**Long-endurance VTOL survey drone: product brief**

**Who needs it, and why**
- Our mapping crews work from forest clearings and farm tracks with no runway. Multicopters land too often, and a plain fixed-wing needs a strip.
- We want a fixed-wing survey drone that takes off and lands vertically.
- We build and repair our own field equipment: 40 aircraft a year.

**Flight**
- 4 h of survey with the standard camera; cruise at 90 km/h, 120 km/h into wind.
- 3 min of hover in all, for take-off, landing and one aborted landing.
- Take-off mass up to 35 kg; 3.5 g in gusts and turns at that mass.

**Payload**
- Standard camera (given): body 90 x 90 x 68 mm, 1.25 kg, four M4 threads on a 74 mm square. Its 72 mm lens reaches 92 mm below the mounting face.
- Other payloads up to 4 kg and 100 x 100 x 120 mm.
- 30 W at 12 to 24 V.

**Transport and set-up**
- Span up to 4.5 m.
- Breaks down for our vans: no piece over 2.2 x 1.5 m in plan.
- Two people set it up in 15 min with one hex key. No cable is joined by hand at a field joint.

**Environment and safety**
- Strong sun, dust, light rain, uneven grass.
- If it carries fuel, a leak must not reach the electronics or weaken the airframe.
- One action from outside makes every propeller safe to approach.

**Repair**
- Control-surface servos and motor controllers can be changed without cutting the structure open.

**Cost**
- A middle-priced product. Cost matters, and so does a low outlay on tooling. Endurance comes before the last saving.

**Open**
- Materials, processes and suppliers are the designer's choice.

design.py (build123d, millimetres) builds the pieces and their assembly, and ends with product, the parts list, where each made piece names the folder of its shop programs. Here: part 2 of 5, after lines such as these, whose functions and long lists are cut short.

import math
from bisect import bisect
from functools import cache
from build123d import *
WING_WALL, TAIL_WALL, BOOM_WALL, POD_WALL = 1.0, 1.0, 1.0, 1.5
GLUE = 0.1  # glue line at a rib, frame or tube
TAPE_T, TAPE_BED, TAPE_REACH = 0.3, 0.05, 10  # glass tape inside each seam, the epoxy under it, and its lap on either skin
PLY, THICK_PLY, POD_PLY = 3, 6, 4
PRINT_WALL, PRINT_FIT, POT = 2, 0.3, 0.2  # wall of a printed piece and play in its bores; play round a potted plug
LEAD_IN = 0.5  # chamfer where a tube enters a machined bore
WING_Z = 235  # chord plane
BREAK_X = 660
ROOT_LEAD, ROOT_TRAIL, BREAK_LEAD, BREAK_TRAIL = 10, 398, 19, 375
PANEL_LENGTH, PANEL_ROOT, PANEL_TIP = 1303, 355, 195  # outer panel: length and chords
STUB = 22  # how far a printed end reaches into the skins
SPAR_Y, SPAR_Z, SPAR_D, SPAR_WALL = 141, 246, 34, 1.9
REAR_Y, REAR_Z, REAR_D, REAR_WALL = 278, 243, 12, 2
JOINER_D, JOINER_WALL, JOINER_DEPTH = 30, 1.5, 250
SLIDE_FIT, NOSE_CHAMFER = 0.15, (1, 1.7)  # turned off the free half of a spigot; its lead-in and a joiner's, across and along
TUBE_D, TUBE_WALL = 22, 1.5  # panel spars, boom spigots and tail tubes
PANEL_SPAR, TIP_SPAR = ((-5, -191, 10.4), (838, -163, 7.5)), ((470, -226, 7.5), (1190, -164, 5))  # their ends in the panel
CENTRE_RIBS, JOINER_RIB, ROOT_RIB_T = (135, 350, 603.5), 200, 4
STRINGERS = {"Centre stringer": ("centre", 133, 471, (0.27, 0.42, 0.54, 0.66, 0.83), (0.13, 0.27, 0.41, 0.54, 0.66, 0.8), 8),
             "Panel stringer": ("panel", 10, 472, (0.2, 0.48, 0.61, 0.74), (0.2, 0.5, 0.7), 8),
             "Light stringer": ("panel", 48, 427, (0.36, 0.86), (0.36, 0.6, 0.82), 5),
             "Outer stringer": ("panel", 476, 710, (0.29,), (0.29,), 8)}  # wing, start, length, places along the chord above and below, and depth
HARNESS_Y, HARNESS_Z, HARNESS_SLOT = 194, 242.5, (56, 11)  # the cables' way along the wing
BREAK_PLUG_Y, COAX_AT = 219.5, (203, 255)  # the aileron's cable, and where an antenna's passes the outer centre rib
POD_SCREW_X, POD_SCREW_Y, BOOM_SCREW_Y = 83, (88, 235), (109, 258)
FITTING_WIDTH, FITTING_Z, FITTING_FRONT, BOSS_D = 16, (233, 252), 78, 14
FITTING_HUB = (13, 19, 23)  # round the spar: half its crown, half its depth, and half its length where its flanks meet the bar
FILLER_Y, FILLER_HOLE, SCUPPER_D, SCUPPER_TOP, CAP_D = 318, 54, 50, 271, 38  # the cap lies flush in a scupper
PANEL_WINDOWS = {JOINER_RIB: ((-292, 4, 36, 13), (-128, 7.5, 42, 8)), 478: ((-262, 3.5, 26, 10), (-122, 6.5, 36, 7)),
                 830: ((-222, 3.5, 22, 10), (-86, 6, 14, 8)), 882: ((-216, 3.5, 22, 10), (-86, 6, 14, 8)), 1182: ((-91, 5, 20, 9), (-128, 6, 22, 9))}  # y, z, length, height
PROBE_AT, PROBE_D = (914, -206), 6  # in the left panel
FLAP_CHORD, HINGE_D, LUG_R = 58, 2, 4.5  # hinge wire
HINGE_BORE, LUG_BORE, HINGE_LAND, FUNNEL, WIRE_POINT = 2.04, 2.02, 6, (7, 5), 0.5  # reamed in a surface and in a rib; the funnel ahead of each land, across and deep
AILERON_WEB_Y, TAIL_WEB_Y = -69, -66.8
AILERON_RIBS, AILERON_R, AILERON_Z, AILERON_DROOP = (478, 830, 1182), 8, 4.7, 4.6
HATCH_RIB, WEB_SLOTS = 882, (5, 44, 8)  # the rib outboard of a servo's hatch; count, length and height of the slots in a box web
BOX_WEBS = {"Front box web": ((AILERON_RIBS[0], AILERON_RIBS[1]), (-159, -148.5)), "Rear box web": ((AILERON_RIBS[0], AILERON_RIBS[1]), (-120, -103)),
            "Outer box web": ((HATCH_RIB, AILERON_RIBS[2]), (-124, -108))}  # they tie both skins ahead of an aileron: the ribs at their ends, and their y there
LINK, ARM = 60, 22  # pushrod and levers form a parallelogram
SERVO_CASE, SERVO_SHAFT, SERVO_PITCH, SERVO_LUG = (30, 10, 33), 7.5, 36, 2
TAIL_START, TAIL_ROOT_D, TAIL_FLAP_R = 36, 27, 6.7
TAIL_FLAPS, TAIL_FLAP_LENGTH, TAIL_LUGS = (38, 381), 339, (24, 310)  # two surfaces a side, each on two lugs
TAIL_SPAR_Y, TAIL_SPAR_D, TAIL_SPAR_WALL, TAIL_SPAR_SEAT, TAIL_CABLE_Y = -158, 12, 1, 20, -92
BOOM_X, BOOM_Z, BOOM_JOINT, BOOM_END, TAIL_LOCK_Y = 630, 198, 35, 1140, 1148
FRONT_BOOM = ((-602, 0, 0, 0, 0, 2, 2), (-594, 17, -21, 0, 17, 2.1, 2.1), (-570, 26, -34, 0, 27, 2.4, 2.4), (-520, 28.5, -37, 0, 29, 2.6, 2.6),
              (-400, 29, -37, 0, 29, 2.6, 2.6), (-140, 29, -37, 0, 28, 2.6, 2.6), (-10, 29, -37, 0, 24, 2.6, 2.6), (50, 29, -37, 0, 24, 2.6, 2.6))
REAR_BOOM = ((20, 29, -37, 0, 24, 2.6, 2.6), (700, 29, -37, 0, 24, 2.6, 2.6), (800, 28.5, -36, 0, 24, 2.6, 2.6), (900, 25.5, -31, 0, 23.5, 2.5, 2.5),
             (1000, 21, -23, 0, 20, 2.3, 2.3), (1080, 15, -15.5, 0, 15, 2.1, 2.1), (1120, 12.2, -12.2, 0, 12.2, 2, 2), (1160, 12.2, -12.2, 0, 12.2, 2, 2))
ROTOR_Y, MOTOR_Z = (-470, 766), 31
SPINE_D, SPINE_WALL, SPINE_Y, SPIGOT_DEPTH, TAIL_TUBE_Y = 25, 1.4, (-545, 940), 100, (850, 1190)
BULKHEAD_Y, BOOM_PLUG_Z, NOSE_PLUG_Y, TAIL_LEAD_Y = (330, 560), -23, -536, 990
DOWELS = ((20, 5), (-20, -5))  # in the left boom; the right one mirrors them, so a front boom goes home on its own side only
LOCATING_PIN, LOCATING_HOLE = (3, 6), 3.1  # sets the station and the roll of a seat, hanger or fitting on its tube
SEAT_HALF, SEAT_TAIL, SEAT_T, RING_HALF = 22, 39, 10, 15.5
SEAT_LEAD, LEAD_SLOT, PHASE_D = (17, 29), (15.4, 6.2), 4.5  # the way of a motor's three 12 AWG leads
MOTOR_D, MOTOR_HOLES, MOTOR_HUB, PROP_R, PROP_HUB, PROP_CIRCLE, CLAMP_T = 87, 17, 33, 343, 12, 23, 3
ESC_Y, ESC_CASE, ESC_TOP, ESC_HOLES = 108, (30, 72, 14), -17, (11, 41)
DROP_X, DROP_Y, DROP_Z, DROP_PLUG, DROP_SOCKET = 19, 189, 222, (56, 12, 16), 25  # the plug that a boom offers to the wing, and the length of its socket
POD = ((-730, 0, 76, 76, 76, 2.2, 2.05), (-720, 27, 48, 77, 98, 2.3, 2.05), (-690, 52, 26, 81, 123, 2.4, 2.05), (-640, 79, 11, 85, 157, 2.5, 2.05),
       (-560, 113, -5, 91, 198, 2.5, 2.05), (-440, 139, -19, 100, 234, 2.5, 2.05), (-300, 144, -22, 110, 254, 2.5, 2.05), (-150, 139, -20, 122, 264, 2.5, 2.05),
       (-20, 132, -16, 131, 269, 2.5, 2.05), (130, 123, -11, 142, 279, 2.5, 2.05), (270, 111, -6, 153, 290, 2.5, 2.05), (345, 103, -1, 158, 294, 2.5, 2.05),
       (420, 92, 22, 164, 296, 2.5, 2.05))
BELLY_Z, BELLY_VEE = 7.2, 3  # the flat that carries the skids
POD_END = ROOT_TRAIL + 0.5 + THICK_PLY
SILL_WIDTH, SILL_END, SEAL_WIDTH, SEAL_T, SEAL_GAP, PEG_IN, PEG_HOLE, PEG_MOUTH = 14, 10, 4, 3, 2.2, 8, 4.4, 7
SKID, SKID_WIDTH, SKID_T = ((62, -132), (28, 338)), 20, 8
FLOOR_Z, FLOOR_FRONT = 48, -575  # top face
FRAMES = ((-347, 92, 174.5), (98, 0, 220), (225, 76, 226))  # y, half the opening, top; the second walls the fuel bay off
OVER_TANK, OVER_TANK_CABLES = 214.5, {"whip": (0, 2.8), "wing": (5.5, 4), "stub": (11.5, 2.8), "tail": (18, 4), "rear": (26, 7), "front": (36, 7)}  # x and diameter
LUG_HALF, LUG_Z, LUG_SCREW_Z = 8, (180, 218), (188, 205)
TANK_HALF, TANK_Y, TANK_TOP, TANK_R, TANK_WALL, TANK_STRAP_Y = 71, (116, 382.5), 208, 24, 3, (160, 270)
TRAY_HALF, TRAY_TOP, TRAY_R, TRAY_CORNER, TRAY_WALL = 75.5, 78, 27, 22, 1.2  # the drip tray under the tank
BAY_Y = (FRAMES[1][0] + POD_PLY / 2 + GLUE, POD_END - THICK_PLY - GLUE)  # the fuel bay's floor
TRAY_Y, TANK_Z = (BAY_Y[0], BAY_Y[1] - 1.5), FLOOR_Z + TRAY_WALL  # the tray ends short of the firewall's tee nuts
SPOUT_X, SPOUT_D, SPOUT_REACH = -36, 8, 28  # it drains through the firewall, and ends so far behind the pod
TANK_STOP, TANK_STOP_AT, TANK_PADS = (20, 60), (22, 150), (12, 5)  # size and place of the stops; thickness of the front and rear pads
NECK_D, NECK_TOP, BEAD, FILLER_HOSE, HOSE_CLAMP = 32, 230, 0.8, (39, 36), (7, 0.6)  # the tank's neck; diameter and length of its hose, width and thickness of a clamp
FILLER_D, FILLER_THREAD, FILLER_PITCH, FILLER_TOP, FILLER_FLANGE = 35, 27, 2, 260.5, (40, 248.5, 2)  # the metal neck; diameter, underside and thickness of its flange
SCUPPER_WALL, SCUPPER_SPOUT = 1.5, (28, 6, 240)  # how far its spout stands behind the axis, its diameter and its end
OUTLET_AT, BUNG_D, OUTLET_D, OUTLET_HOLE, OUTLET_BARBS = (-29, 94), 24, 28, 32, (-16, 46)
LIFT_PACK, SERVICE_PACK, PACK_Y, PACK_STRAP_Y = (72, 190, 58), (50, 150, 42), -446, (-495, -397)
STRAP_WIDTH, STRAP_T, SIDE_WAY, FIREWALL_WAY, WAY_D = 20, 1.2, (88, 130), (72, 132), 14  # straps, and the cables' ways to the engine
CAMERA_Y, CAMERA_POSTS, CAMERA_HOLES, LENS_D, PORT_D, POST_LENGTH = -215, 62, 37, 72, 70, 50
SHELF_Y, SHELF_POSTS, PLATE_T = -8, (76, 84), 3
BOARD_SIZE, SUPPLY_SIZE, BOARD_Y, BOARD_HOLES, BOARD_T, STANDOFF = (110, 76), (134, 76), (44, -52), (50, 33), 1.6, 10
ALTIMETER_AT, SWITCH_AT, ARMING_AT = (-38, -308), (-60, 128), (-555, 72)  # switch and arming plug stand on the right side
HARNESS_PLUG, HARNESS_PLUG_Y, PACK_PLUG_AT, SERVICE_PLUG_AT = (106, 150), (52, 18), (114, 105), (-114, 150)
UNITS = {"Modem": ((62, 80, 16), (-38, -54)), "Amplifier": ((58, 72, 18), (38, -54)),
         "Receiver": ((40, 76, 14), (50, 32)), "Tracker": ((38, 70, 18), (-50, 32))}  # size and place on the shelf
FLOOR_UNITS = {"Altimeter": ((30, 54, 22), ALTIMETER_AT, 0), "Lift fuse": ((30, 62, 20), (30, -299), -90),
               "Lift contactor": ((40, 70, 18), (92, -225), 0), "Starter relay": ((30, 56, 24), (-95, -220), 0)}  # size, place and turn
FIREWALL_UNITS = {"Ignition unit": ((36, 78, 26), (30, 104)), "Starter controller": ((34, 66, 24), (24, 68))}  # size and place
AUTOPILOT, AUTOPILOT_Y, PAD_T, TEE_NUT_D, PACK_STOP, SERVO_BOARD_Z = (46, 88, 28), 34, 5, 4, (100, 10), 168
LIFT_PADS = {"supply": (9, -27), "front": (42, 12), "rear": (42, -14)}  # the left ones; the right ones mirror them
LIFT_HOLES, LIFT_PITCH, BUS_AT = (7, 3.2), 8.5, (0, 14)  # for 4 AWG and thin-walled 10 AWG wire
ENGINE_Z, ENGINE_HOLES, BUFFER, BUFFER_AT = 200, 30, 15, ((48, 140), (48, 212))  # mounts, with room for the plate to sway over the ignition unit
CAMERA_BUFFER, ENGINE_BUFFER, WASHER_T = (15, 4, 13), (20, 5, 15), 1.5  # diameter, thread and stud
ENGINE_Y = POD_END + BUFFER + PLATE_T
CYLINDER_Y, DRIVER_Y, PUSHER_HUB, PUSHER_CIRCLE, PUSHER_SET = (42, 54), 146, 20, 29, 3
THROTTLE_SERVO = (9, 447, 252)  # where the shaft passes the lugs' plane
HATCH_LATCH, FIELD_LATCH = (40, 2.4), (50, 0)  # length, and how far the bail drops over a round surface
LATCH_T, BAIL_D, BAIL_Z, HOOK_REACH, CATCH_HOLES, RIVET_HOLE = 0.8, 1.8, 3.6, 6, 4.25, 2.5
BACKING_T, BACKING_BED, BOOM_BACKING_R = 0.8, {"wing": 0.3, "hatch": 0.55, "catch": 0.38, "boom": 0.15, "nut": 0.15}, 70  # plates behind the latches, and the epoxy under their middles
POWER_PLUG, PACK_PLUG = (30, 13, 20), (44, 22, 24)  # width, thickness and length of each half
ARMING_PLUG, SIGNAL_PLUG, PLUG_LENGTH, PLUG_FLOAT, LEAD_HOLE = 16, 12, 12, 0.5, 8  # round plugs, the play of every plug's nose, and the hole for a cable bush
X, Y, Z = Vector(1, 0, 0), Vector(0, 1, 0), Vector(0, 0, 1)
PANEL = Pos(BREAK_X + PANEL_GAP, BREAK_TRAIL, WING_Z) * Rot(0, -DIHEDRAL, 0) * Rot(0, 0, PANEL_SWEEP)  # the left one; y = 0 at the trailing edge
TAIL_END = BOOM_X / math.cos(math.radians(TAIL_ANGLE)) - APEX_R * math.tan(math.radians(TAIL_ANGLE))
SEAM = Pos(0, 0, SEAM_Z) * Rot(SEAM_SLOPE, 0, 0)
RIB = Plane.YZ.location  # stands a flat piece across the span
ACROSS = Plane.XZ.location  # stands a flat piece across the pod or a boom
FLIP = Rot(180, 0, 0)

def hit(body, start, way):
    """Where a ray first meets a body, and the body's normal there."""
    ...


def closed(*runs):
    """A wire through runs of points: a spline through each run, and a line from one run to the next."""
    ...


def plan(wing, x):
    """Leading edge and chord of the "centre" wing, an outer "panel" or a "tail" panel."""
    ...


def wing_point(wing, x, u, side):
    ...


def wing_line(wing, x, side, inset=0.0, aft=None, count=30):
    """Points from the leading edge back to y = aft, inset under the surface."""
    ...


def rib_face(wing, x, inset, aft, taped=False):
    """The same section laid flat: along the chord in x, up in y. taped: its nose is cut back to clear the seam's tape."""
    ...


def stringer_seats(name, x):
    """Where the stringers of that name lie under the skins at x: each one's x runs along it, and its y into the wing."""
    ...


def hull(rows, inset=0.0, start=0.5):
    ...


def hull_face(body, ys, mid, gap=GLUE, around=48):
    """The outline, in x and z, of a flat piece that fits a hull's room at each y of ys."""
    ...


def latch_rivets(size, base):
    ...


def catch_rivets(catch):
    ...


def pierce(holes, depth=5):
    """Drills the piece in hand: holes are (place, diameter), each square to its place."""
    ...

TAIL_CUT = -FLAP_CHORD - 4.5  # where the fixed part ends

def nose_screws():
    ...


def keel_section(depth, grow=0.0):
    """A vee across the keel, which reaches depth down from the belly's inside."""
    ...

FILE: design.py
BOOM_BACKING = (40, 16, 21.8, 4.8)  # length, width, and how far latch and catch stand from its end at the bulkhead


def boom_backing_holes():
    return latch_rivets(FIELD_LATCH, Pos(-BOOM_BACKING[2], 0)) + catch_rivets(Pos(-BOOM_BACKING[3], 0))


def make_boom_backing():
    """Rolled to the boom's side; one piece serves latch and catch."""
    long, wide, *_ = BOOM_BACKING
    with BuildPart() as curved:
        with BuildSketch(Plane.YZ):
            with Locations((0, -BOOM_BACKING_R)):
                Circle(BOOM_BACKING_R)
                Circle(BOOM_BACKING_R - BACKING_T, mode=Mode.SUBTRACT)
            Rectangle(wide, 10, mode=Mode.INTERSECT)
        extrude(amount=-long)
        pierce([(at, RIVET_HOLE) for at in boom_backing_holes()])
    return curved.part


# ---------------------------------------------------------------- spars, ribs and fittings

def tube(d, wall, length):
    with BuildPart() as cut:
        with BuildSketch():
            Circle(d / 2)
            Circle(d / 2 - wall, mode=Mode.SUBTRACT)
        extrude(amount=length)
    return cut.part


def plate(sketch, thickness):
    """A flat piece, half its thickness to each side of z = 0."""
    with BuildPart() as flat:
        extrude(sketch, amount=thickness / 2, both=True)
    return flat.part


def holes(*groups):
    """Cuts round holes in the sketch in hand: each group is a diameter and its places."""
    for d, places in groups:
        with Locations(*places):
            Circle(d / 2, mode=Mode.SUBTRACT)


def oblong(size, grow=0.0, mode=Mode.ADD):
    """Adds a connector's outline to the sketch in hand."""
    if size[0] > size[1]:
        SlotOverall(size[0] + grow, size[1] + grow, mode=mode)
    else:
        Circle((size[0] + grow) / 2, mode=mode)


def plug_hole(size):
    oblong(size, POT, Mode.SUBTRACT)


def turned(*points):
    """Adds a body of revolution about z to the piece in hand; points are radius, z."""
    revolve(Face(Wire.make_polygon([(r, 0, z) for r, z in points])), Axis.Z)


def corners(x, y, at=(0, 0)):
    return [(at[0] + a * x, at[1] + b * y) for a, b in ((1, 1), (-1, -1), (1, -1), (-1, 1))]


def ring_of(count, d):
    return [(d / 2 * math.cos(2 * math.pi * k / count), d / 2 * math.sin(2 * math.pi * k / count)) for k in range(count)]


def crossing(a, b, x):
    """y and z of the line from a to b at x."""
    a, b = Vector(a), Vector(b)
    point = a + (b - a) * ((x - a.X) / (b.X - a.X))
    return point.Y, point.Z


TUBES = {"Centre spar": (SPAR_D, SPAR_WALL, 2 * BREAK_X - 0.4), "Rear spar": (REAR_D, REAR_WALL, 2 * BREAK_X - 0.4), "Wing joiner": (JOINER_D, JOINER_WALL, 2 * JOINER_DEPTH),
         "Panel spar": (TUBE_D, TUBE_WALL, round(math.dist(*PANEL_SPAR))), "Front spine": (SPINE_D, SPINE_WALL, BOOM_JOINT - 0.2 - SPINE_Y[0]),
         "Rear spine": (SPINE_D, SPINE_WALL, SPINE_Y[1] - BOOM_JOINT - 0.2), "Boom spigot": (TUBE_D, TUBE_WALL, 2 * SPIGOT_DEPTH),
         "Tail tube": (TUBE_D, TUBE_WALL, TAIL_TUBE_Y[1] - TAIL_TUBE_Y[0]), "Tip spar": (TAIL_SPAR_D, TAIL_SPAR_WALL, round(math.dist(*TIP_SPAR))),
         "Tail spar": (TAIL_SPAR_D, TAIL_SPAR_WALL, round(TAIL_END - TAIL_START - 2 * STUB + 2 * TAIL_SPAR_SEAT))}  # diameter, wall, length
TAIL_LOCK_Z, TAIL_LEAD_Z = TAIL_LOCK_Y - TAIL_TUBE_Y[0], TAIL_LEAD_Y - TAIL_TUBE_Y[0]
WIRES = {"Aileron hinge wire": PANEL_LENGTH - 2 - AILERON_RIBS[0] + 5, "Tail hinge wire": round(TAIL_END - TAIL_START) + 5}
TUBE_PINS = {"Rear spar": [(Y, BREAK_X - 0.2 + way * x) for x in (POD_SCREW_X, BOOM_X) for way in (1, -1)], "Front spine": [(X, ROTOR_Y[0] - SPINE_Y[0])],
             "Rear spine": [(way, y - BOOM_JOINT - 0.2) for way, y in zip((X, X, -X), (*BOOM_SCREW_Y, ROTOR_Y[1]))]}  # the side and the station of each locating pin


def pinned_tube(name):
    """Each pin's hole is drilled at assembly, through the hole in its fitting."""
    with BuildPart() as pinned:
        add(tube(*TUBES[name]))
        pierce([(Plane(way * TUBES[name][0] / 2 + Z * z, z_dir=way).location, LOCATING_HOLE) for way, z in TUBE_PINS[name]], 4)
    return pinned.part


def sliding_tube(d, wall, length):
    """Its upper half is glued in; the lower is turned to slide, and has a lead-in."""
    r, bore = (d - SLIDE_FIT) / 2, d / 2 - wall
    with BuildPart() as sliding:
        turned((bore, 0), (r - NOSE_CHAMFER[0], 0), (r, NOSE_CHAMFER[1]), (r, length / 2), (d / 2, length / 2), (d / 2, length), (bore, length))
    return sliding.part


def make_centre_spar():
    return tube(*TUBES["Centre spar"])


def make_rear_spar():
    return pinned_tube("Rear spar")


def make_wing_joiner():
    """Ground all along, with a lead-in on its free end."""
    (d, wall, length), (across, along) = TUBES["Wing joiner"], NOSE_CHAMFER
    with BuildPart() as joiner:
        turned((d / 2 - wall, 0), (d / 2 - across, 0), (d / 2, along), (d / 2, length), (d / 2 - wall, length))
    return joiner.part


def make_panel_spar():
    return tube(*TUBES["Panel spar"])


def make_tip_spar():
    return tube(*TUBES["Tip spar"])


def make_front_spine():
    return pinned_tube("Front spine")


def make_rear_spine():
    return pinned_tube("Rear spine")


def make_boom_spigot():
    return sliding_tube(*TUBES["Boom spigot"])


def make_tail_spar():
    return tube(*TUBES["Tail spar"])


def make_tail_tube():
    with BuildPart() as tail:
        add(tube(*TUBES["Tail tube"]))
        pierce([(Pos(TUBE_D / 2, 0, TAIL_LOCK_Z) * RIB, 3.4)], 4)  # for the tail's screw
        pierce([(Pos(0, 0, TAIL_LEAD_Z) * ACROSS, LEAD_HOLE)], TUBE_D)  # the servo cable goes in here
    return tail.part


def hinge_wire(length):
    with BuildPart() as wire:
        turned((0, 0), (HINGE_D / 2, 0), (HINGE_D / 2, length), (0, length))
        chamfer(wire.edges().filter_by(GeomType.CIRCLE), WIRE_POINT)
    return wire.part


def make_aileron_hinge_wire():
    return hinge_wire(WIRES["Aileron hinge wire"])


def make_tail_hinge_wire():
    return hinge_wire(WIRES["Tail hinge wire"])


SPAR_AT, REAR_AT, BREAK_PLUG_AT = (SPAR_Y, SPAR_Z - WING_Z), (REAR_Y, REAR_Z - WING_Z), (BREAK_PLUG_Y, HARNESS_Z - WING_Z)  # in a rib


def stringer_notches(wing, x):
    """Cuts a notch for each stringer that crosses the rib at x in the sketch in hand."""
    for name, (on, start, length, *_, depth) in STRINGERS.items():
        for at in stringer_seats(name, start) if on == wing and start < x < start + length else []:
            _, y, z = at.origin + at.x_dir * ((x - at.origin.X) / at.x_dir.X)
            with Locations(Pos(y, z) * Rot(0, 0, math.degrees(math.atan2(at.y_dir.Z, at.y_dir.Y)))):
                Rectangle(2 * (depth + GLUE), PLY * (1 + abs(at.z_dir.X)) + GLUE, mode=Mode.SUBTRACT)


def stringer(name):
    with BuildSketch() as strip:
        Rectangle(STRINGERS[name][2], STRINGERS[name][5], align=Align.MIN)
    return plate(strip.sketch, PLY)


def make_centre_stringer():
    return stringer("Centre stringer")


def make_panel_stringer():
    return stringer("Panel stringer")


def make_light_stringer():
    return stringer("Light stringer")


def make_outer_stringer():
    return stringer("Outer stringer")


def centre_rib(x, thickness, end=False):
    with BuildSketch() as rib:
        add(rib_face("centre", x + thickness / 2, WING_WALL + GLUE, sum(plan("centre", x)) - 22, not end))
        holes((SPAR_D + 2 * GLUE, [SPAR_AT]), (REAR_D + 2 * GLUE, [REAR_AT]))
        stringer_notches("centre", x)
        with Locations((74, 6 if end else 8)):
            Ellipse(32, 11 if end else 9, mode=Mode.SUBTRACT)
        if end:
            holes((SIGNAL_PLUG + POT, [BREAK_PLUG_AT]))
        else:
            with Locations((HARNESS_Y + 1, HARNESS_Z - WING_Z + 0.5)):
                SlotOverall(HARNESS_SLOT[0] + 2, HARNESS_SLOT[1] - 1, mode=Mode.SUBTRACT)
            holes((5, [(COAX_AT[0], COAX_AT[1] - WING_Z)]))
    return plate(rib.sketch, thickness)


def make_inner_centre_rib():
    return centre_rib(CENTRE_RIBS[0], PLY)


def make_middle_centre_rib():
    return centre_rib(CENTRE_RIBS[1], PLY)


def make_outer_centre_rib():
    return centre_rib(CENTRE_RIBS[2], PLY)


def make_end_rib():
    return centre_rib(BREAK_X - THICK_PLY / 2, THICK_PLY, True)


def make_root_rib():
    """Hands the panel spar's load to the joiner. It stands square to the span, so that it lies flat on the end rib."""
    ends = [(PANEL * Pos(end)).position for end in PANEL_SPAR]
    y, z = crossing(*ends, BREAK_X + ROOT_RIB_T / 2)
    with BuildSketch() as rib:
        add(Pos(BREAK_TRAIL, 0) * rib_face("panel", 3, WING_WALL + GLUE, -22))
        holes((JOINER_D + 2 * GLUE, [SPAR_AT]), (5.8, [REAR_AT]), (SIGNAL_PLUG + POT, [BREAK_PLUG_AT]))  # the twist pin is set in its play
        with Locations((y, z - WING_Z)):
            SlotCenterToCenter(0.4, TUBE_D + 2 * GLUE, mode=Mode.SUBTRACT)
        for at, length, height in (((86, 7), 60, 19), ((249, 8.5), 36, 16)):
            with Locations(at):
                SlotOverall(length, height, mode=Mode.SUBTRACT)
    return plate(rib.sketch, ROOT_RIB_T)


AILERON_HINGE = Pos(0, -FLAP_CHORD, AILERON_Z) * Rot(-AILERON_DROOP, 0, 0)
TAIL_HINGE = Pos(0, -FLAP_CHORD, 0)
AILERON_SERVO = Pos(-FLAP_CHORD, AILERON_Z) * Rot(0, 0, -AILERON_DROOP) * Pos(-LINK, 0)  # in a rib
TAIL_SERVO = Pos(-FLAP_CHORD - LINK, 0)


def servo_holes(at):
    """The two screws of a servo whose shaft stands at this place."""
    return [at * Pos(SERVO_SHAFT - SERVO_CASE[0] / 2 + way * SERVO_PITCH / 2, 0) for way in (1, -1)]


def servo_bay(at):
    """Cuts a servo's window and screw holes in the sketch in hand."""
    with Locations(at * Pos(SERVO_SHAFT - SERVO_CASE[0] / 2, 0)):
        Rectangle(SERVO_CASE[0] + 0.4, SERVO_CASE[1] + 0.4, mode=Mode.SUBTRACT)
    holes((2.2, servo_holes(at)))


def panel_rib(x):
    hinge, middle = (-FLAP_CHORD, AILERON_Z), x == AILERON_RIBS[1]
    aft = {AILERON_RIBS[1]: -FLAP_CHORD - 5.5, HATCH_RIB: AILERON_WEB_Y - PLY / 2 - GLUE}.get(x, -18)
    with BuildSketch() as rib:
        add(rib_face("panel", x + PLY / 2, WING_WALL + GLUE, aft, True))
        stringer_notches("panel", x)
        if middle:
            with Locations((hinge[0] - LUG_R, hinge[1])):
                SlotCenterToCenter(2 * LUG_R, 2 * LUG_R)
            servo_bay(AILERON_SERVO)
        if x in AILERON_RIBS:
            holes((LUG_BORE, [hinge]))
        if x < PANEL_SPAR[1][0]:
            holes((TUBE_D + 2 * GLUE, [crossing(*PANEL_SPAR, x)]))
        if x > TIP_SPAR[0][0]:
            with Locations(crossing(*TIP_SPAR, x)):
                SlotCenterToCenter(0.3, TAIL_SPAR_D + 2 * GLUE, mode=Mode.SUBTRACT)
        if x < JOINER_DEPTH:
            holes((JOINER_D + 2 * GLUE, [crossing(*((PANEL.inverse() * Pos(end, SPAR_Y, SPAR_Z)).position for end in (0, BREAK_X)), x)]))
        for y, z, length, height in PANEL_WINDOWS[x]:
            with Locations((y, z)):
                SlotOverall(length, height, mode=Mode.SUBTRACT)
    return plate(rib.sketch, PLY)


def make_joiner_rib():
    return panel_rib(JOINER_RIB)


def make_inner_hinge_rib():
    return panel_rib(AILERON_RIBS[0])


def make_servo_rib():
    return panel_rib(AILERON_RIBS[1])


def make_hatch_rib():
    return panel_rib(HATCH_RIB)


def make_outer_hinge_rib():
    return panel_rib(AILERON_RIBS[2])


def make_probe_pad():
    with BuildSketch() as pad:
        Circle(10)
        holes((PROBE_D + 2 * GLUE, [(0, 0)]))
    return plate(pad.sketch, THICK_PLY)


def make_tail_rib():
    with BuildSketch() as rib:
        add(rib_face("tail", 0, TAIL_WALL + GLUE, TAIL_CUT, True))
        with Locations((-FLAP_CHORD - LUG_R, 0)):
            SlotCenterToCenter(2 * LUG_R, 2 * LUG_R)
        servo_bay(TAIL_SERVO)
        holes((LUG_BORE, [(-FLAP_CHORD, 0)]), (TAIL_SPAR_D + 2 * GLUE, [(TAIL_SPAR_Y, 0)]), (8, [(TAIL_CABLE_Y, 0)]), (10, [(-185, 0)]))
    return plate(rib.sketch, PLY)


def web(wing, ribs, ys, slotted=False):
    """Stands between two ribs, from one y to the other, and follows both skins."""
    start, end, wall = ribs[0] + PLY / 2 + GLUE, ribs[1] - PLY / 2 - GLUE, TAIL_WALL if wing == "tail" else WING_WALL
    slope = (ys[1] - ys[0]) / (ribs[1] - ribs[0])
    height = lambda x, side: side * min(side * wing_line(wing, x, side, wall + TAPE_BED, ys[0] + slope * (x - ribs[0]) + way * PLY / 2, 1)[-1].Z for way in (1, -1))
    top, bottom = ([((x - ribs[0]) * math.hypot(1, slope), height(x, side)) for x in (start, (start + end) / 2, end)] for side in (1, -1))
    count, *size = WEB_SLOTS
    with BuildSketch() as strip:
        add(Face(closed(bottom, top[::-1])))
        for x in [start + (end - start) * (k + 0.5) / count for k in range(count) if slotted]:
            with Locations((x - ribs[0], (height(x, 1) + height(x, -1)) / 2)):
                SlotOverall(*size, mode=Mode.SUBTRACT)
    return plate(strip.sketch, PLY)


def make_front_box_web():
    return web("panel", *BOX_WEBS["Front box web"], True)


def make_rear_box_web():
    return web("panel", *BOX_WEBS["Rear box web"], True)


def make_outer_box_web():
    return web("panel", *BOX_WEBS["Outer box web"], True)


def make_aileron_web():
    return web("panel", AILERON_RIBS[:2], [AILERON_WEB_Y] * 2)


def make_outer_aileron_web():
    return web("panel", AILERON_RIBS[1:], [AILERON_WEB_Y] * 2)


TAIL_RIBS = [x + lug for x in TAIL_FLAPS for lug in TAIL_LUGS]


def make_tail_web():
    return web("tail", TAIL_RIBS[:2], [TAIL_WEB_Y] * 2)


def make_short_tail_web():
    return web("tail", TAIL_RIBS[1:3], [TAIL_WEB_Y] * 2)


def fitting_hub():
    """Its straight flanks lead the bar's bending round the spar."""
    (crown, half, foot), (y, z) = FITTING_HUB, SPAR_AT
    flanks = [(crown, z - half), *((foot, edge - WING_Z) for edge in FITTING_Z), (crown, z + half)]
    with BuildSketch() as hub:
        Polygon(*[(y + out, up) for out, up in flanks], *[(y - out, up) for out, up in flanks[::-1]], align=None)
    return hub.sketch


def fitting_outline():
    with BuildSketch() as side:
        with Locations((FITTING_FRONT, FITTING_Z[0] - WING_Z)):
            Rectangle(REAR_Y + 10 - FITTING_FRONT, FITTING_Z[1] - FITTING_Z[0], align=Align.MIN)
        fillet(side.vertices().group_by(Axis.X)[-1], 8)
        fillet(side.vertices().group_by(Axis.X)[0], 2)
        add(fitting_hub())
        fillet([v for v in side.vertices() if abs(v.X - SPAR_Y) < FITTING_HUB[2] + 1], 4.5)
        holes((SPAR_D + GLUE, [SPAR_AT]), (REAR_D + GLUE, [REAR_AT]))
        with Locations((HARNESS_Y, HARNESS_Z - WING_Z)):
            SlotOverall(*HARNESS_SLOT, mode=Mode.SUBTRACT)
    return side.sketch

def make_wing_fitting():
    """Ties both spars to the screws of the pod, or of a boom."""
    with BuildPart() as fitting:
        extrude(fitting_outline(), amount=FITTING_WIDTH / 2, both=True)
        chamfer([edge for edge in fitting.edges().filter_by(GeomType.CIRCLE) if edge.is_closed], LEAD_IN)
        pierce([(Pos(y, 0, 0) * ACROSS, 6.6) for y in POD_SCREW_Y + BOOM_SCREW_Y], 30)
        pierce([(Pos(REAR_Y, FITTING_Z[1] - WING_Z, 0) * ACROSS, LOCATING_HOLE)])
    return fitting.part


PIN_D, PIN_LENGTH, PIN_STUD = REAR_D - 2 * REAR_WALL - 0.25, 30, 12.5


def make_twist_pin():
    r = PIN_D / 2
    with BuildPart() as pin:
        turned((0, -PIN_LENGTH), (r - 1, -PIN_LENGTH), (r, 1 - PIN_LENGTH), (r, 0), (2.5, 0), (2.5, PIN_STUD - 0.6), (1.9, PIN_STUD), (0, PIN_STUD))  # stud M5
    return pin.part


BOSS_THREAD, BOSS_DRILL = 13, 16  # M6


def boss(top):
    """Adds a round boss with a blind M6 thread, which ends at z = top, to the piece in hand."""
    turned((0, top - 18), (BOSS_D / 2, top - 18), (BOSS_D / 2, top - 0.5), (BOSS_D / 2 - 0.5, top), (0, top))
    with Locations((0, 0, top)):
        Hole(3, BOSS_THREAD)
        Hole(2.5, BOSS_DRILL)


def make_wing_lug():
    with BuildPart() as lug:
        with BuildSketch(Plane.XY.offset(LUG_Z[0])):
            Rectangle(2 * LUG_HALF, 2 * LUG_HALF)
        extrude(amount=LUG_Z[1] - LUG_Z[0])
        boss(FITTING_Z[0])
        pierce([(Pos(0, 0, z) * ACROSS, 4) for z in LUG_SCREW_Z], 2 * LUG_HALF)  # M4
    return lug.part


HANGER_TOP = FITTING_Z[0] - BOOM_Z - 18


def spine_seat(face):
    """Bores the piece in hand for a boom's spine, with a lead-in at y = face, and drills it for its locating pin."""
    with Locations(Plane((0, face, 0), z_dir=Y * face).location):
        CounterSinkHole((SPINE_D + GLUE) / 2, (SPINE_D + GLUE) / 2 + LEAD_IN, 2 * abs(face), 90)
    pierce([(Pos(RING_HALF, 0, 0) * RIB, LOCATING_HOLE)])


def make_boom_hanger():
    with BuildPart() as hanger:
        with BuildSketch(Plane.XY.offset(-RING_HALF)):
            Rectangle(2 * RING_HALF, 2 * LUG_HALF)
        extrude(amount=RING_HALF + HANGER_TOP)
        boss(FITTING_Z[0] - BOOM_Z)
        spine_seat(-LUG_HALF)
    return hanger.part


SEAT_LUG, SEAT_POCKET = 10, (30, 6)


def seat_outline():
    with BuildSketch() as top:
        with Locations((0, (SEAT_TAIL - SEAT_HALF) / 2)):
            RectangleRounded(2 * SEAT_HALF, SEAT_HALF + SEAT_TAIL, 5)
    return top.sketch


def lead_slots():
    """The motor's leads take the outer one."""
    with BuildSketch() as slots:
        with Locations(*[(way * SEAT_LEAD[0], SEAT_LEAD[1]) for way in (1, -1)]):
            SlotOverall(*LEAD_SLOT, rotation=90)
    return slots.sketch


def make_motor_seat():
    with BuildPart() as block:
        extrude(Pos(0, 0, MOTOR_Z) * seat_outline(), amount=-SEAT_T)
        with BuildSketch(Plane.XY.offset(-RING_HALF)):
            Rectangle(2 * RING_HALF, 2 * SEAT_LUG)
        extrude(amount=RING_HALF + MOTOR_Z - SEAT_T)
        spine_seat(SEAT_LUG)
        with Locations((0, 0, MOTOR_Z)):
            Hole(SEAT_POCKET[0] / 2, SEAT_POCKET[1])  # room for the shaft's circlip
        pierce([(Pos(x, y, MOTOR_Z), 4.3) for x, y in corners(MOTOR_HOLES, MOTOR_HOLES)], SEAT_T)
        extrude(Pos(0, 0, MOTOR_Z) * lead_slots(), amount=-SEAT_T, mode=Mode.SUBTRACT)
    return block.part


def make_controller_hanger():
    with BuildPart() as hanger:
        with BuildSketch(Plane.XY.offset(ESC_TOP)):
            RectangleRounded(ESC_CASE[0], 2 * ESC_HOLES[1] + 8, 4)
        extrude(amount=4)
        with BuildSketch(Plane.XY.offset(ESC_TOP)):
            with Locations(*corners(*ESC_HOLES)[:2]):
                Circle(3.8)
        extrude(amount=9)
        with Locations(ACROSS):
            Cylinder(RING_HALF, 24)
        pierce([(ACROSS, SPINE_D + PRINT_FIT)], 60)
        pierce([(Pos(x, y, ESC_TOP), 2.3) for x, y in corners(*ESC_HOLES)[:2]], 10)
    return hanger.part


def make_boom_bulkhead():
    with BuildSketch() as bulkhead:
        add(hull_face(hull(REAR_BOOM, BOOM_WALL), BULKHEAD_Y[:1], 0, 1.5 * GLUE))
        with Locations((31, -3), (-31, -3)):
            Rectangle(10, 24, mode=Mode.SUBTRACT)  # the seams' tapes pass here
        with Locations((0, BOOM_PLUG_Z)):
            plug_hole(POWER_PLUG)
        holes((SPINE_D + 2 * GLUE, [(0, 0)]), (4.2, DOWELS))
    return plate(bulkhead.sketch, THICK_PLY)


def make_plug_saddle():
    """Stands a boom's plug in the inner slot of the skin, and shuts the outer one; it is turned round for the other side."""
    (long, wide, high), wall, room = DROP_PLUG, 1.5, hull(REAR_BOOM, BOOM_WALL)
    low, half = DROP_Z - BOOM_Z - high, long / 2 + 4
    outer, inner = (Pos(0, half, 0) * ACROSS * hull_face(room, [DROP_Y], 0, gap) for gap in (1.5 * GLUE, 1.5 * GLUE + wall))
    with BuildPart() as saddle:
        extrude(outer, amount=2 * half, dir=-Y)
        extrude(Pos(0, -wall, 0) * inner, amount=2 * (half - wall), dir=-Y, mode=Mode.SUBTRACT)
        split(bisect_by=Plane.XY.offset(low + 1))
        with BuildSketch(Plane.XY.offset(low - wall)):
            with Locations((-DROP_X, 0)):
                Rectangle(wide + 2 * wall, 2 * half - wall)
        add(extrude(amount=high + wall, mode=Mode.PRIVATE) & extrude(Pos(0, 0, -0.5) * outer, amount=2 * half, dir=-Y, mode=Mode.PRIVATE))
        with Locations(*[Pos(0, way * (half - 1.5), 0) * ACROSS for way in (1, -1)]):
            Cylinder(SPINE_D / 2 + 3, 3)
        pierce([(ACROSS, SPINE_D + PRINT_FIT)], long)
        for grow, z in ((POT, low), (-3, low - wall)):  # the plug stands on a ledge
            with BuildSketch(Plane.XY.offset(z)):
                with Locations((-DROP_X, 0)):
                    SlotOverall(long + grow, wide + grow, rotation=90)
            extrude(amount=high + wall, mode=Mode.SUBTRACT)
    return saddle.part


def make_nose_plug():
    with BuildPart() as plug:
        extrude(Pos(0, SPINE_Y[0], 0) * ACROSS * hull_face(hull(FRONT_BOOM, BOOM_WALL), SPINE_Y[:1], 0, 1.5 * GLUE), amount=2 * (NOSE_PLUG_Y - SPINE_Y[0]), dir=Y)
        pierce([(Pos(0, NOSE_PLUG_Y, 0) * ACROSS, SPINE_D + PRINT_FIT), (Pos(0, NOSE_PLUG_Y, BOOM_PLUG_Z) * ACROSS, 16)], 20)
        pierce([(at, 2.3) for at in nose_screws()], 11)
    return plug.part


BUSH_D, BUSH_FLANGE, BUSH_LENGTH, BUSH_BORE = TUBE_D - 2 * TUBE_WALL - 2 * GLUE, 2, 50, 9
BUSH_LOCK = TAIL_LOCK_Y - TAIL_TUBE_Y[1] - BUSH_FLANGE


def make_tail_bush():
    """Holds the tail's socket, and gives the tail's screw its thread."""
    r, rim = BUSH_D / 2, TUBE_D / 2 - 0.1
    with BuildPart() as bush:
        turned((SIGNAL_PLUG / 2, 0), (rim, 0), (rim, -BUSH_FLANGE), (r, -BUSH_FLANGE), (r, 0.5 - BUSH_LENGTH), (r - 0.5, -BUSH_LENGTH),
               (BUSH_BORE / 2, -BUSH_LENGTH), (BUSH_BORE / 2, -PLUG_LENGTH - 2), (SIGNAL_PLUG / 2, -PLUG_LENGTH - 2))
        pierce([(Pos(0, -r, BUSH_LOCK) * ACROSS, 3)], r)  # M3
    return bush.part


def clamp_plate(d, circle, screw):
    with BuildSketch() as disc:
        Circle(d / 2)
        holes((10.2, [(0, 0)]), (screw + 0.3, ring_of(4, circle)))
    return plate(disc.sketch, CLAMP_T)


def make_rotor_clamp():
    return clamp_plate(38, PROP_CIRCLE, 3)


def make_pusher_clamp():
    return clamp_plate(44, PUSHER_CIRCLE, 5)


# ---------------------------------------------------------------- inside the pod

def pod_face(y, thickness, top):
    """What fits across the pod at y, up to top."""
    floor, rise = BELLY_Z + POD_WALL + GLUE, 200 * math.tan(math.radians(BELLY_VEE))
    bounds = Face(Wire.make_polygon([(0, floor), (200, floor + rise), (200, top), (-200, top), (-200, floor + rise)]))
    return hull_face(hull(POD, POD_WALL), (y - thickness / 2, y + thickness / 2), 120) & bounds


def pod_frame(y, opening, top, *groups):
    """groups: a diameter, and its places on the left, which the right repeats."""
    with BuildSketch() as frame:
        add(pod_face(y, POD_PLY, top))
        add(Pos(0, TAPE_BED + TAPE_T) * keel_section(1, 0.2), mode=Mode.SUBTRACT)
        if opening:
            with Locations((0, FLOOR_Z - POD_PLY)):
                Rectangle(2 * opening, top, align=(Align.CENTER, Align.MIN), mode=Mode.SUBTRACT)
            holes((18, [(-22, 27), (22, 27)]))
        holes(*((d, [(way * x, z) for x, z in places for way in (1, -1)]) for d, places in groups))
    return frame.sketch


def make_nose_frame():
    with BuildSketch() as frame:
        add(pod_frame(*FRAMES[0]))
        with Locations(*[Pos(way * PACK_PLUG_AT[0], PACK_PLUG_AT[1]) * Rot(0, 0, 90) for way in (1, -1)]):
            plug_hole(PACK_PLUG)
        with Locations(SERVICE_PLUG_AT):
            plug_hole(POWER_PLUG)
    return plate(frame.sketch, POD_PLY)


LUG_SCREWS, CABLE_NOTCH = [(POD_SCREW_X, z) for z in LUG_SCREW_Z], (42, 209)  # half its width, and its floor


def make_front_wing_frame():
    """Walls the fuel bay off from the electrics."""
    with BuildSketch() as frame:
        add(pod_frame(*FRAMES[1], (4.3, LUG_SCREWS), (WAY_D, [SIDE_WAY])))
        holes((3.2, corners(*BOARD_HOLES, (0, SERVO_BOARD_Z))))
        with Locations((0, FRAMES[1][2])):
            RectangleRounded(2 * CABLE_NOTCH[0], 2 * (FRAMES[1][2] - CABLE_NOTCH[1]), 3, mode=Mode.SUBTRACT)
    return plate(frame.sketch, POD_PLY)


def make_bulkhead_seal():
    """Shuts the gap between that frame and the wing; each cable is pressed down a slit into its hole."""
    top = WING_Z + wing_point("centre", 0, (FRAMES[1][0] + POD_PLY - ROOT_LEAD) / (ROOT_TRAIL - ROOT_LEAD), -1).Z + 0.8
    with BuildSketch() as strip:
        add(pod_face(FRAMES[1][0] + POD_PLY, POD_PLY, top))
        with Locations((0, LUG_SCREW_Z[1] + 6)):
            Rectangle(400, 40, align=(Align.CENTER, Align.MIN), mode=Mode.INTERSECT)
        with Locations((0, CABLE_NOTCH[1])):
            RectangleRounded(2 * CABLE_NOTCH[0] + 6, 8, 2)
        for x, d in OVER_TANK_CABLES.values():
            with Locations(*[(at, OVER_TANK) for at in {x, -x}]):
                Circle(d / 2, mode=Mode.SUBTRACT)
                Rectangle(0.4, 20, align=(Align.CENTER, Align.MIN), mode=Mode.SUBTRACT)
    return plate(strip.sketch, POD_PLY)


def make_rear_wing_frame():
    return plate(pod_frame(*FRAMES[2], (4.3, LUG_SCREWS), (18, [SIDE_WAY])), POD_PLY)


def unit_holes(size, at=(0, 0)):
    return corners(size[0] / 2 - 4, size[1] / 2 - 4, at)[:2]


def buffer_places():
    return [(way * x, z) for x, z in BUFFER_AT for way in (1, -1)]


MOUNTED = {name: (size, Pos(*at, FLOOR_Z) * Rot(0, 0, turn)) for name, (size, at, turn) in FLOOR_UNITS.items()}
MOUNTED |= {name: (size, Plane((x, POD_END, z), Z, Y).location) for name, (size, (x, z)) in FIREWALL_UNITS.items()}


def flange_screws(units):
    return [MOUNTED[name][1] * Pos(x, y) for name in units for x, y in unit_holes(MOUNTED[name][0])]


def hump_face(half, low):
    """What the wing's hump leaves open at the trailing edge, down to z = low."""
    hump = [Vector(x, wing_point("centre", x, 1, 1).Z + WING_Z) for x in range(half, -half - 1, -half // 8)]
    return Face(closed([(half, low)], hump, [(-half, low)]))


SHIELD_T = 1


def make_heat_shield():
    """Keeps the silencers' heat off the firewall."""
    with BuildSketch() as shield:
        add(hump_face(88, WING_Z - 1))
    return plate(shield.sketch, SHIELD_T)


def make_firewall():
    with BuildSketch() as wall:
        add(pod_face(POD_END - THICK_PLY / 2, THICK_PLY, WING_Z - 1))
        add(hump_face(96, WING_Z - 1.2))
        holes((ENGINE_BUFFER[1] + 0.3, buffer_places()), (OUTLET_HOLE, [OUTLET_AT]), (SPOUT_D + POT, [(SPOUT_X, FLOOR_Z + SPOUT_D / 2)]),
              (WAY_D, [(way * FIREWALL_WAY[0], FIREWALL_WAY[1]) for way in (1, -1)]),
              (TEE_NUT_D, [(at.position.X, at.position.Z) for at in flange_screws(FIREWALL_UNITS)]))
    return plate(wall.sketch, THICK_PLY)


def post_places():
    return corners(CAMERA_POSTS, CAMERA_POSTS, (0, CAMERA_Y)) + corners(*SHELF_POSTS, (0, SHELF_Y))


def standoff_places():
    return [place for y in BOARD_Y for place in corners(*BOARD_HOLES, (0, y))]


def floor_face(front, back, straps):
    """What fits the pod at the floor's height from one y to another, notched for the frames and slotted for straps."""
    ys = [front + (back - front) * k / 16 for k in range(17)]
    edge = [Vector(hit(hull(POD, POD_WALL), (0, y, FLOOR_Z - POD_PLY), X)[0].X - GLUE, y) for y in ys]
    with BuildSketch() as floor:
        add(Face(closed(edge, [Vector(-p.X, p.Y) for p in edge[::-1]])))
        for y, opening, _ in FRAMES[::2]:
            with Locations(*[(way * (opening - GLUE + 50), y) for way in (1, -1)]):
                Rectangle(100, POD_PLY + 2 * GLUE, mode=Mode.SUBTRACT)
        with Locations(*[(way * TANK_HALF, y) for y in straps for way in (1, -1)]):
            RectangleRounded(8, STRAP_WIDTH + 2, 1, mode=Mode.SUBTRACT)
    return floor.sketch


def make_floor():
    with BuildSketch() as floor:
        add(floor_face(FLOOR_FRONT, FRAMES[1][0] - POD_PLY / 2 - GLUE, PACK_STRAP_Y))
        for size, places in (((104, 66), [(0, PACK_Y)]), ((24, 120), [(94, PACK_Y), (-94, PACK_Y)]), ((100, 44), [(0, -128)]),
                             ((76, 56), [(0, y) for y in BOARD_Y]), ((24, 130), [(76, SHELF_Y), (-76, SHELF_Y)])):
            with Locations(*places):
                RectangleRounded(*size, 11, mode=Mode.SUBTRACT)
        holes((LENS_D + 12, [(0, CAMERA_Y)]), (4.3, post_places()), (3.2, standoff_places()), (20, [ALTIMETER_AT]),
              (TEE_NUT_D, [(at.position.X, at.position.Y) for at in flange_screws(FLOOR_UNITS)]))
    return plate(floor.sketch, POD_PLY)


def make_tank_floor():
    with BuildSketch() as floor:
        add(floor_face(*BAY_Y, TANK_STRAP_Y))
        for y, length in ((128, 38), (196, 40), (333, 90)):
            with Locations((0, y)):
                RectangleRounded(70, length, 11, mode=Mode.SUBTRACT)
    return plate(floor.sketch, POD_PLY)


def tray_body(inset):
    with BuildPart() as body:
        with BuildSketch(Plane.XY.offset(FLOOR_Z + inset)):
            with Locations((0, sum(TRAY_Y) / 2)):
                RectangleRounded(2 * (TRAY_HALF - inset), TRAY_Y[1] - TRAY_Y[0] - 2 * inset, TRAY_CORNER - inset)
        extrude(amount=TRAY_TOP - FLOOR_Z)
        with BuildSketch(Plane.XZ):
            with Locations((0, FLOOR_Z + inset)):
                RectangleRounded(2 * (TRAY_HALF - inset), 4 * TRAY_R, TRAY_R - inset, align=(Align.CENTER, Align.MIN))
        extrude(amount=-POD_END, mode=Mode.INTERSECT)
    return body.part


def make_drip_tray():
    """Nylon, which bears petrol. What leaks from tank or bung, or comes down from the scupper, leaves behind the pod without touching the shell."""
    z = FLOOR_Z + SPOUT_D / 2
    with BuildPart() as tray:
        add(tray_body(0))
        add(tray_body(TRAY_WALL), mode=Mode.SUBTRACT)
        rod(SPOUT_D - POT, (SPOUT_X, TRAY_Y[1] - TRAY_WALL / 2, z), (SPOUT_X, POD_END + SPOUT_REACH, z))
        pierce([(Pos(SPOUT_X, POD_END, z) * ACROSS, SPOUT_D - POT - 2 * TRAY_WALL)], SPOUT_REACH + 1)
    return tray.part


def tank_pad(thickness):
    with BuildSketch() as pad:
        RectangleRounded(*TANK_STOP, 3)
    return plate(pad.sketch, thickness)


def make_tank_stop():
    """One on the frame and two on the firewall stand higher than the studs beside them."""
    return tank_pad(THICK_PLY)


def make_front_tank_pad():
    """Closed-cell nitrile foam; it takes up the 5 mm that the tank grows in petrol."""
    return tank_pad(TANK_PADS[0])


def make_rear_tank_pad():
    return tank_pad(TANK_PADS[1])


def make_pack_stop():
    with BuildSketch() as stop:
        RectangleRounded(*PACK_STOP, 2)
    return plate(stop.sketch, THICK_PLY)


def harness_plugs():
    """Where the left wing's two lift cables are unplugged, each beside its pads on the power board."""
    return [Pos(HARNESS_PLUG[0], y) * Rot(0, 0, 90) for y in HARNESS_PLUG_Y]


def make_plug_bracket():
    """Glued to the pod's side and to the front wing frame."""
    front, back, inner = min(HARNESS_PLUG_Y) - POWER_PLUG[0] / 2 - 6, FRAMES[1][0] - POD_PLY / 2 - GLUE, HARNESS_PLUG[0] - 13
    reach = lambda y: min(hit(hull(POD, POD_WALL), (0, y, z), X)[0].X for z in (HARNESS_PLUG[1], HARNESS_PLUG[1] - THICK_PLY))
    with BuildSketch() as bracket:
        add(Face(closed([(inner, front)], [(reach(y) - GLUE, y) for y in (front, (front + back) / 2, back)], [(inner, back)])))
        with Locations(*harness_plugs()):
            plug_hole(POWER_PLUG)
    return plate(bracket.sketch, THICK_PLY)


@cache
def sill_edge(z, inset=GLUE):
    """The left half of the pod's inner outline, z over the hatch's plane and inset, from the nose back."""
    body, bow = hull(POD, POD_WALL).moved(SEAM.inverse()), -650
    rays = [((0, bow, z), (math.sin(math.radians(a)), -math.cos(math.radians(a)), 0)) for a in (0, 12, 26, 44, 66, 90)]
    rays += [((0, bow + (SILL_END - bow) * k / 16, z), X) for k in range(1, 17)]
    found = [hit(body, *ray) for ray in rays]
    return [Vector(p.X, p.Y) - Vector(n.X, n.Y).normalized() * inset for p, n in found]


def peg_places():
    edge = sill_edge(SEAL_GAP / 2 + PLY, PEG_IN)
    return [(0, edge[0].Y), (edge[15].X, edge[15].Y), (-edge[15].X, edge[15].Y)]


def sill(z, width):
    """A horseshoe that fits the shell z over the hatch's plane."""
    outer, inner = ([Vector(-p.X, p.Y) for p in half[:0:-1]] + half for half in (sill_edge(z), sill_edge(SEAL_GAP / 2 + PLY, width)))
    with BuildSketch() as ring:
        with BuildLine():
            Spline(*outer)
            Spline(*inner)
            Line(outer[0], inner[0])
            Line(outer[-1], inner[-1])
        make_face()
    return ring.sketch


def make_hatch_sill():
    with BuildPart() as ledge:
        extrude(sill(-SEAL_GAP / 2, SILL_WIDTH), amount=PLY / 2, both=True)
        split(bisect_by=Plane.XZ.offset(2 - SILL_END))  # leaves room for the cord
        with Locations(*[(x, y, PLY / 2) for x, y in peg_places()]):
            CounterSinkHole(PEG_HOLE / 2, PEG_MOUTH / 2, PLY, 90)
    return ledge.part


def make_hatch_frame():
    with BuildSketch() as ring:
        add(sill(SEAL_GAP / 2 + PLY, SILL_WIDTH))
        holes((4.1, peg_places()))
    return plate(ring.sketch, PLY)


def make_hatch_seal():
    """Runs round the nose and both sides, to the cord on the wing."""
    return plate(sill(SEAL_GAP / 2 + PLY, SEAL_WIDTH), SEAL_T)


def make_skid():
    with BuildSketch() as strip:
        SlotCenterToCenter(round(math.dist(*SKID)), SKID_WIDTH)
    return plate(strip.sketch, SKID_T)


POST_D, POST_STUD, POST_THREAD, POST_DRILL = 10, 11, 15, 18  # M4 at both ends


def make_post():
    r = POST_D / 2
    with BuildPart() as post:
        turned((0, -POST_STUD), (1.5, -POST_STUD), (2, 0.5 - POST_STUD), (2, 0), (r, 0), (r, POST_LENGTH), (0, POST_LENGTH))
        with Locations((0, 0, POST_LENGTH)):
            Hole(2, POST_THREAD)
            Hole(1.65, POST_DRILL)
    return post.part


def make_camera_plate():
    with BuildSketch() as carrier:
        RectangleRounded(2 * CAMERA_POSTS + 16, 2 * CAMERA_POSTS + 16, 8)
        holes((LENS_D + 4, [(0, 0)]), (4.3, corners(CAMERA_POSTS, CAMERA_POSTS) + corners(CAMERA_HOLES, CAMERA_HOLES)))
        with PolarLocations(CAMERA_POSTS - 5, 4):
            SlotOverall(70, 14, rotation=90, mode=Mode.SUBTRACT)
    return plate(carrier.sketch, PLATE_T)


def shelf_threads():
    return [place for size, (x, y) in UNITS.values() for place in unit_holes(size, (x, y - SHELF_Y))]


def make_avionics_shelf():
    with BuildSketch() as shelf:
        RectangleRounded(2 * SHELF_POSTS[0] + 16, 2 * SHELF_POSTS[1] + 16, 8)
        holes((4.3, corners(*SHELF_POSTS)), (3, shelf_threads()))  # M3
        for size, (x, y) in UNITS.values():
            with Locations((x, y - SHELF_Y)):
                RectangleRounded(size[0] - 12, size[1] - 22, 6, mode=Mode.SUBTRACT)
        with Locations((0, AUTOPILOT_Y - SHELF_Y)):
            RectangleRounded(AUTOPILOT[0] - 22, AUTOPILOT[1] - 24, 6, mode=Mode.SUBTRACT)
    return plate(shelf.sketch, PLATE_T)


def make_autopilot_pad():
    with BuildSketch() as pad:
        RectangleRounded(AUTOPILOT[0] - 4, AUTOPILOT[1] - 4, 4)
    return plate(pad.sketch, PAD_T)


def circuit_board(size, *wire_holes):
    with BuildPart() as board:
        with BuildSketch():
            Rectangle(*size)
            holes((3.2, corners(*BOARD_HOLES)), *wire_holes)
        extrude(amount=BOARD_T)
    return board.part


def make_power_board():
    pads = lambda name, shift=0: [(way * LIFT_PADS[name][0], LIFT_PADS[name][1] + shift) for way in (1, -1)]
    return circuit_board(BOARD_SIZE, (LIFT_HOLES[0], pads("supply")), *((LIFT_HOLES[1], pads(name, way * LIFT_PITCH / 2)) for name in ("front", "rear") for way in (1, -1)))


def make_supply_board():
    return circuit_board(SUPPLY_SIZE)


def make_servo_board():
    return circuit_board(BOARD_SIZE)


FILLER_DEPTH, FILLER_FOOT = 14, NECK_TOP + 2  # of the metal neck's thread; its lower end
CAP_T, CAP_BAR, CAP_STEM, CAP_RELIEF = 7, (8, 4), 13, (24, 3.5)  # the head with its bar for the fingers, width and height; the thread's relief
VENT_THREAD, VENT_DRILL, VENT_D, VENT_TOP, VENT_Z = 8, 11, (3, 2), 4.7, 3.5  # the vent is drilled up the stem and along the bar
GASKET_T, GASKET_SQUEEZE = 2, 0.12


def beaded(r, end, way):
    """The outline of a spigot of radius r with a bead for its hose, from its end along way."""
    return [(r, end), (r + BEAD, end + 2 * way), (r + BEAD, end + 3 * way), (r, end + 6 * way)]


def tank_body(inset=0, top=NECK_TOP):
    r = NECK_D / 2 - inset
    with BuildPart() as body:
        with Locations((0, sum(TANK_Y) / 2, (TANK_Z + TANK_TOP) / 2)):
            Box(2 * (TANK_HALF - inset), TANK_Y[1] - TANK_Y[0] - 2 * inset, TANK_TOP - TANK_Z - 2 * inset)
        fillet(body.edges(), TANK_R - inset)
        with BuildPart(mode=Mode.PRIVATE) as neck:
            turned((0, TANK_TOP - TANK_R), (r, TANK_TOP - TANK_R), *beaded(r, NECK_TOP - 1, -1)[::-1], (r, top), (0, top))
        add(Pos(0, FILLER_Y) * neck.part)
        fillet([e for e in body.edges().filter_by(GeomType.CIRCLE) if abs(e.radius - r) < 0.01 and e.center().Z < TANK_TOP + 1], 4 + inset)
    return body.part


def make_fuel_tank():
    with BuildPart() as tank:
        add(tank_body())
        add(tank_body(TANK_WALL, NECK_TOP + 1), mode=Mode.SUBTRACT)
        pierce([(Pos(OUTLET_AT[0], TANK_Y[1], OUTLET_AT[1]) * ACROSS, BUNG_D)])
    return tank.part


def make_filler_neck():
    """Gives the cap a metal thread and gasket seat."""
    (flange, under, thick), bore, r = FILLER_FLANGE, (FILLER_THREAD - FILLER_PITCH) / 2, FILLER_D / 2
    with BuildPart() as neck:
        turned((bore, FILLER_FOOT), *beaded(NECK_D / 2, FILLER_FOOT, 1), (NECK_D / 2, under), (flange / 2, under), (flange / 2, under + thick), (r, under + thick),
               (r, FILLER_TOP - LEAD_IN), (r - LEAD_IN, FILLER_TOP), (bore, FILLER_TOP))
        with Locations((0, 0, FILLER_TOP)):
            Hole(FILLER_THREAD / 2, FILLER_DEPTH)  # M27 x 2
    return neck.part


def make_scupper():
    """Stands on the neck's flange. What runs over, or comes out of the vent, goes down its spout and a hose to the drip tray."""
    (out, d, end), wall, low = SCUPPER_SPOUT, SCUPPER_WALL, sum(FILLER_FLANGE[1:])
    hub, r, drain = (FILLER_D + PRINT_FIT) / 2, SCUPPER_D / 2, low + wall + 2
    with BuildPart() as cup:
        turned((hub, low), (r, low), (r, SCUPPER_TOP - LEAD_IN), (r - LEAD_IN, SCUPPER_TOP), (r - wall, SCUPPER_TOP), (r - wall, low + wall), (hub + wall, low + wall),
               (hub + wall, low + 6), (hub, low + 6))
        block((d + 2, out + d / 2 + 1 - r + 1, d + wall), (0, (out + d / 2 + r) / 2, low), 1)
        rod(d, (0, out, end), (0, out, low))
        pierce([(Pos(0, out, (end + drain) / 2), d - 2)], (drain - end) / 2 + 1)
        pierce([(Pos(0, r, drain) * ACROSS, d - 2.4)], out - r)
    return cup.part


def make_filler_cap():
    r, stem, (wide, high) = CAP_D / 2, FILLER_THREAD / 2, CAP_BAR
    with BuildPart() as cap:
        turned((0, -CAP_STEM), (stem - 1.5, -CAP_STEM), (stem, 1.5 - CAP_STEM), (stem, -CAP_RELIEF[1]), (CAP_RELIEF[0] / 2, -CAP_RELIEF[1]), (CAP_RELIEF[0] / 2, 0),
               (r, 0), (r, CAP_T - LEAD_IN), (r - LEAD_IN, CAP_T), (0, CAP_T))  # M27 x 2
        with Locations(*[(way * (wide / 2 + r), 0, CAP_T) for way in (1, -1)]):
            Box(CAP_D, 2 * CAP_D, 2 * high, mode=Mode.SUBTRACT)  # leaves a bar for the fingers
        with Locations(Pos(0, 0, -CAP_STEM) * FLIP):
            Hole(3, VENT_THREAD)  # M6 for the vent's valve
            Hole(2.5, VENT_DRILL)
            Hole(VENT_D[0] / 2, CAP_STEM + VENT_TOP)
        pierce([(Pos(0, r, VENT_Z) * ACROSS, VENT_D[1])], r)  # the vent opens into the scupper
    return cap.part


def make_cap_gasket():
    """40 Shore A; it is stretched over the cap's thread, and stays in the relief."""
    with BuildSketch() as ring:
        Circle(FILLER_D / 2 + 0.5)
        holes((CAP_RELIEF[0] - 0.5, [(0, 0)]))
    return plate(ring.sketch, GASKET_T)


TAB_Z, TAB_END, TAB_R = (241, 263), 478 - ENGINE_Y, 3  # the throttle servo's tab
TAB_ROOT = THROTTLE_SERVO[0] - PLATE_T - TAB_R
TAB_SERVO = Pos(THROTTLE_SERVO[1] - ENGINE_Y, THROTTLE_SERVO[2]) * Rot(0, 0, 180)


def engine_plate_outline():
    """In x and z, up to where the tab's bend begins."""
    (x, low), (_, high) = BUFFER_AT
    with BuildSketch() as face:
        with Locations((0, (low + high) / 2)):
            RectangleRounded(2 * x + 20, high - low + 20, 10)
        with Locations((0, ENGINE_Z)):
            RectangleRounded(2 * ENGINE_HOLES + 14, 2 * ENGINE_HOLES + 14, 7)
        Polygon((-18, ENGINE_Z), (TAB_ROOT - 4, ENGINE_Z), (TAB_ROOT - 4, TAB_Z[0]), (TAB_ROOT, TAB_Z[0]), (TAB_ROOT, TAB_Z[1]), (-12, TAB_Z[1]), (-18, TAB_Z[0]), align=None)
        holes((5.3, buffer_places() + corners(ENGINE_HOLES, ENGINE_HOLES, (0, ENGINE_Z))), (44, [(0, ENGINE_Z - 4)]))
        with Locations((0, low + 8)):
            SlotOverall(64, 22, mode=Mode.SUBTRACT)
    return face.sketch


def tab_outline():
    """In y, from the engine's face, and z."""
    with BuildSketch() as tab:
        with Locations((TAB_R, TAB_Z[0])):
            Rectangle(TAB_END - TAB_R, TAB_Z[1] - TAB_Z[0], align=Align.MIN)
        fillet(tab.vertices().group_by(Axis.X)[-1], 3)
        servo_bay(TAB_SERVO)
    return tab.sketch


def make_engine_plate():
    with BuildPart() as mount:
        extrude(Plane.XZ * engine_plate_outline(), amount=PLATE_T, dir=-Y)
        with BuildSketch(Plane.XY.offset(TAB_Z[0])):
            with Locations((TAB_ROOT, TAB_R)):
                Circle(TAB_R + PLATE_T)
                Circle(TAB_R, mode=Mode.SUBTRACT)
                Rectangle(20, 20, align=(Align.MIN, Align.MAX), mode=Mode.INTERSECT)
        extrude(amount=TAB_Z[1] - TAB_Z[0])
        extrude(Plane.YZ.offset(THROTTLE_SERVO[0]) * tab_outline(), amount=PLATE_T, dir=-X)
    return mount.part


# ---------------------------------------------------------------- bought units

def rod(d, start, end):
    """Adds a round bar between two points to the piece in hand."""
    add(Solid.make_cylinder(d / 2, math.dist(start, end), Plane(start, z_dir=Vector(end) - Vector(start))))


def block(size, at, r):
    """Adds a box with round upright edges, which stands on the point at, to the piece in hand."""
    with BuildPart(mode=Mode.PRIVATE) as box:
        with BuildSketch():
            RectangleRounded(size[0], size[1], r)
        extrude(amount=size[2])
    add(Pos(at) * box.part)


MOTOR_THREAD, MOTOR_BEARINGS, MOTOR_TEETH, MOTOR_POLES = 7, (2, 17), 36, 42  # inside


def make_motor_base():
    with BuildPart() as base:
        turned((9, 0), (41, 0), (41, 7), (38, 7), (38, 2.5), (13, 2.5), (13, 22), (10.5, 22), (10.5, 17), (9, 17), (9, 7), (10.5, 7), (10.5, 2), (9, 2))
        with PolarLocations(37, 16):
            with Locations((0, 0, 2.2)):
                Box(12, 7.5, 5.6, mode=Mode.SUBTRACT)  # cooling slots
        for x, y in corners(MOTOR_HOLES, MOTOR_HOLES):
            rod(8, (x, y, 1), (x, y, MOTOR_THREAD))
        pierce([(Pos(x, y), 4) for x, y in corners(MOTOR_HOLES, MOTOR_HOLES)], MOTOR_THREAD + 1)
        extrude(lead_slots(), amount=MOTOR_THREAD, mode=Mode.SUBTRACT)
    return base.part
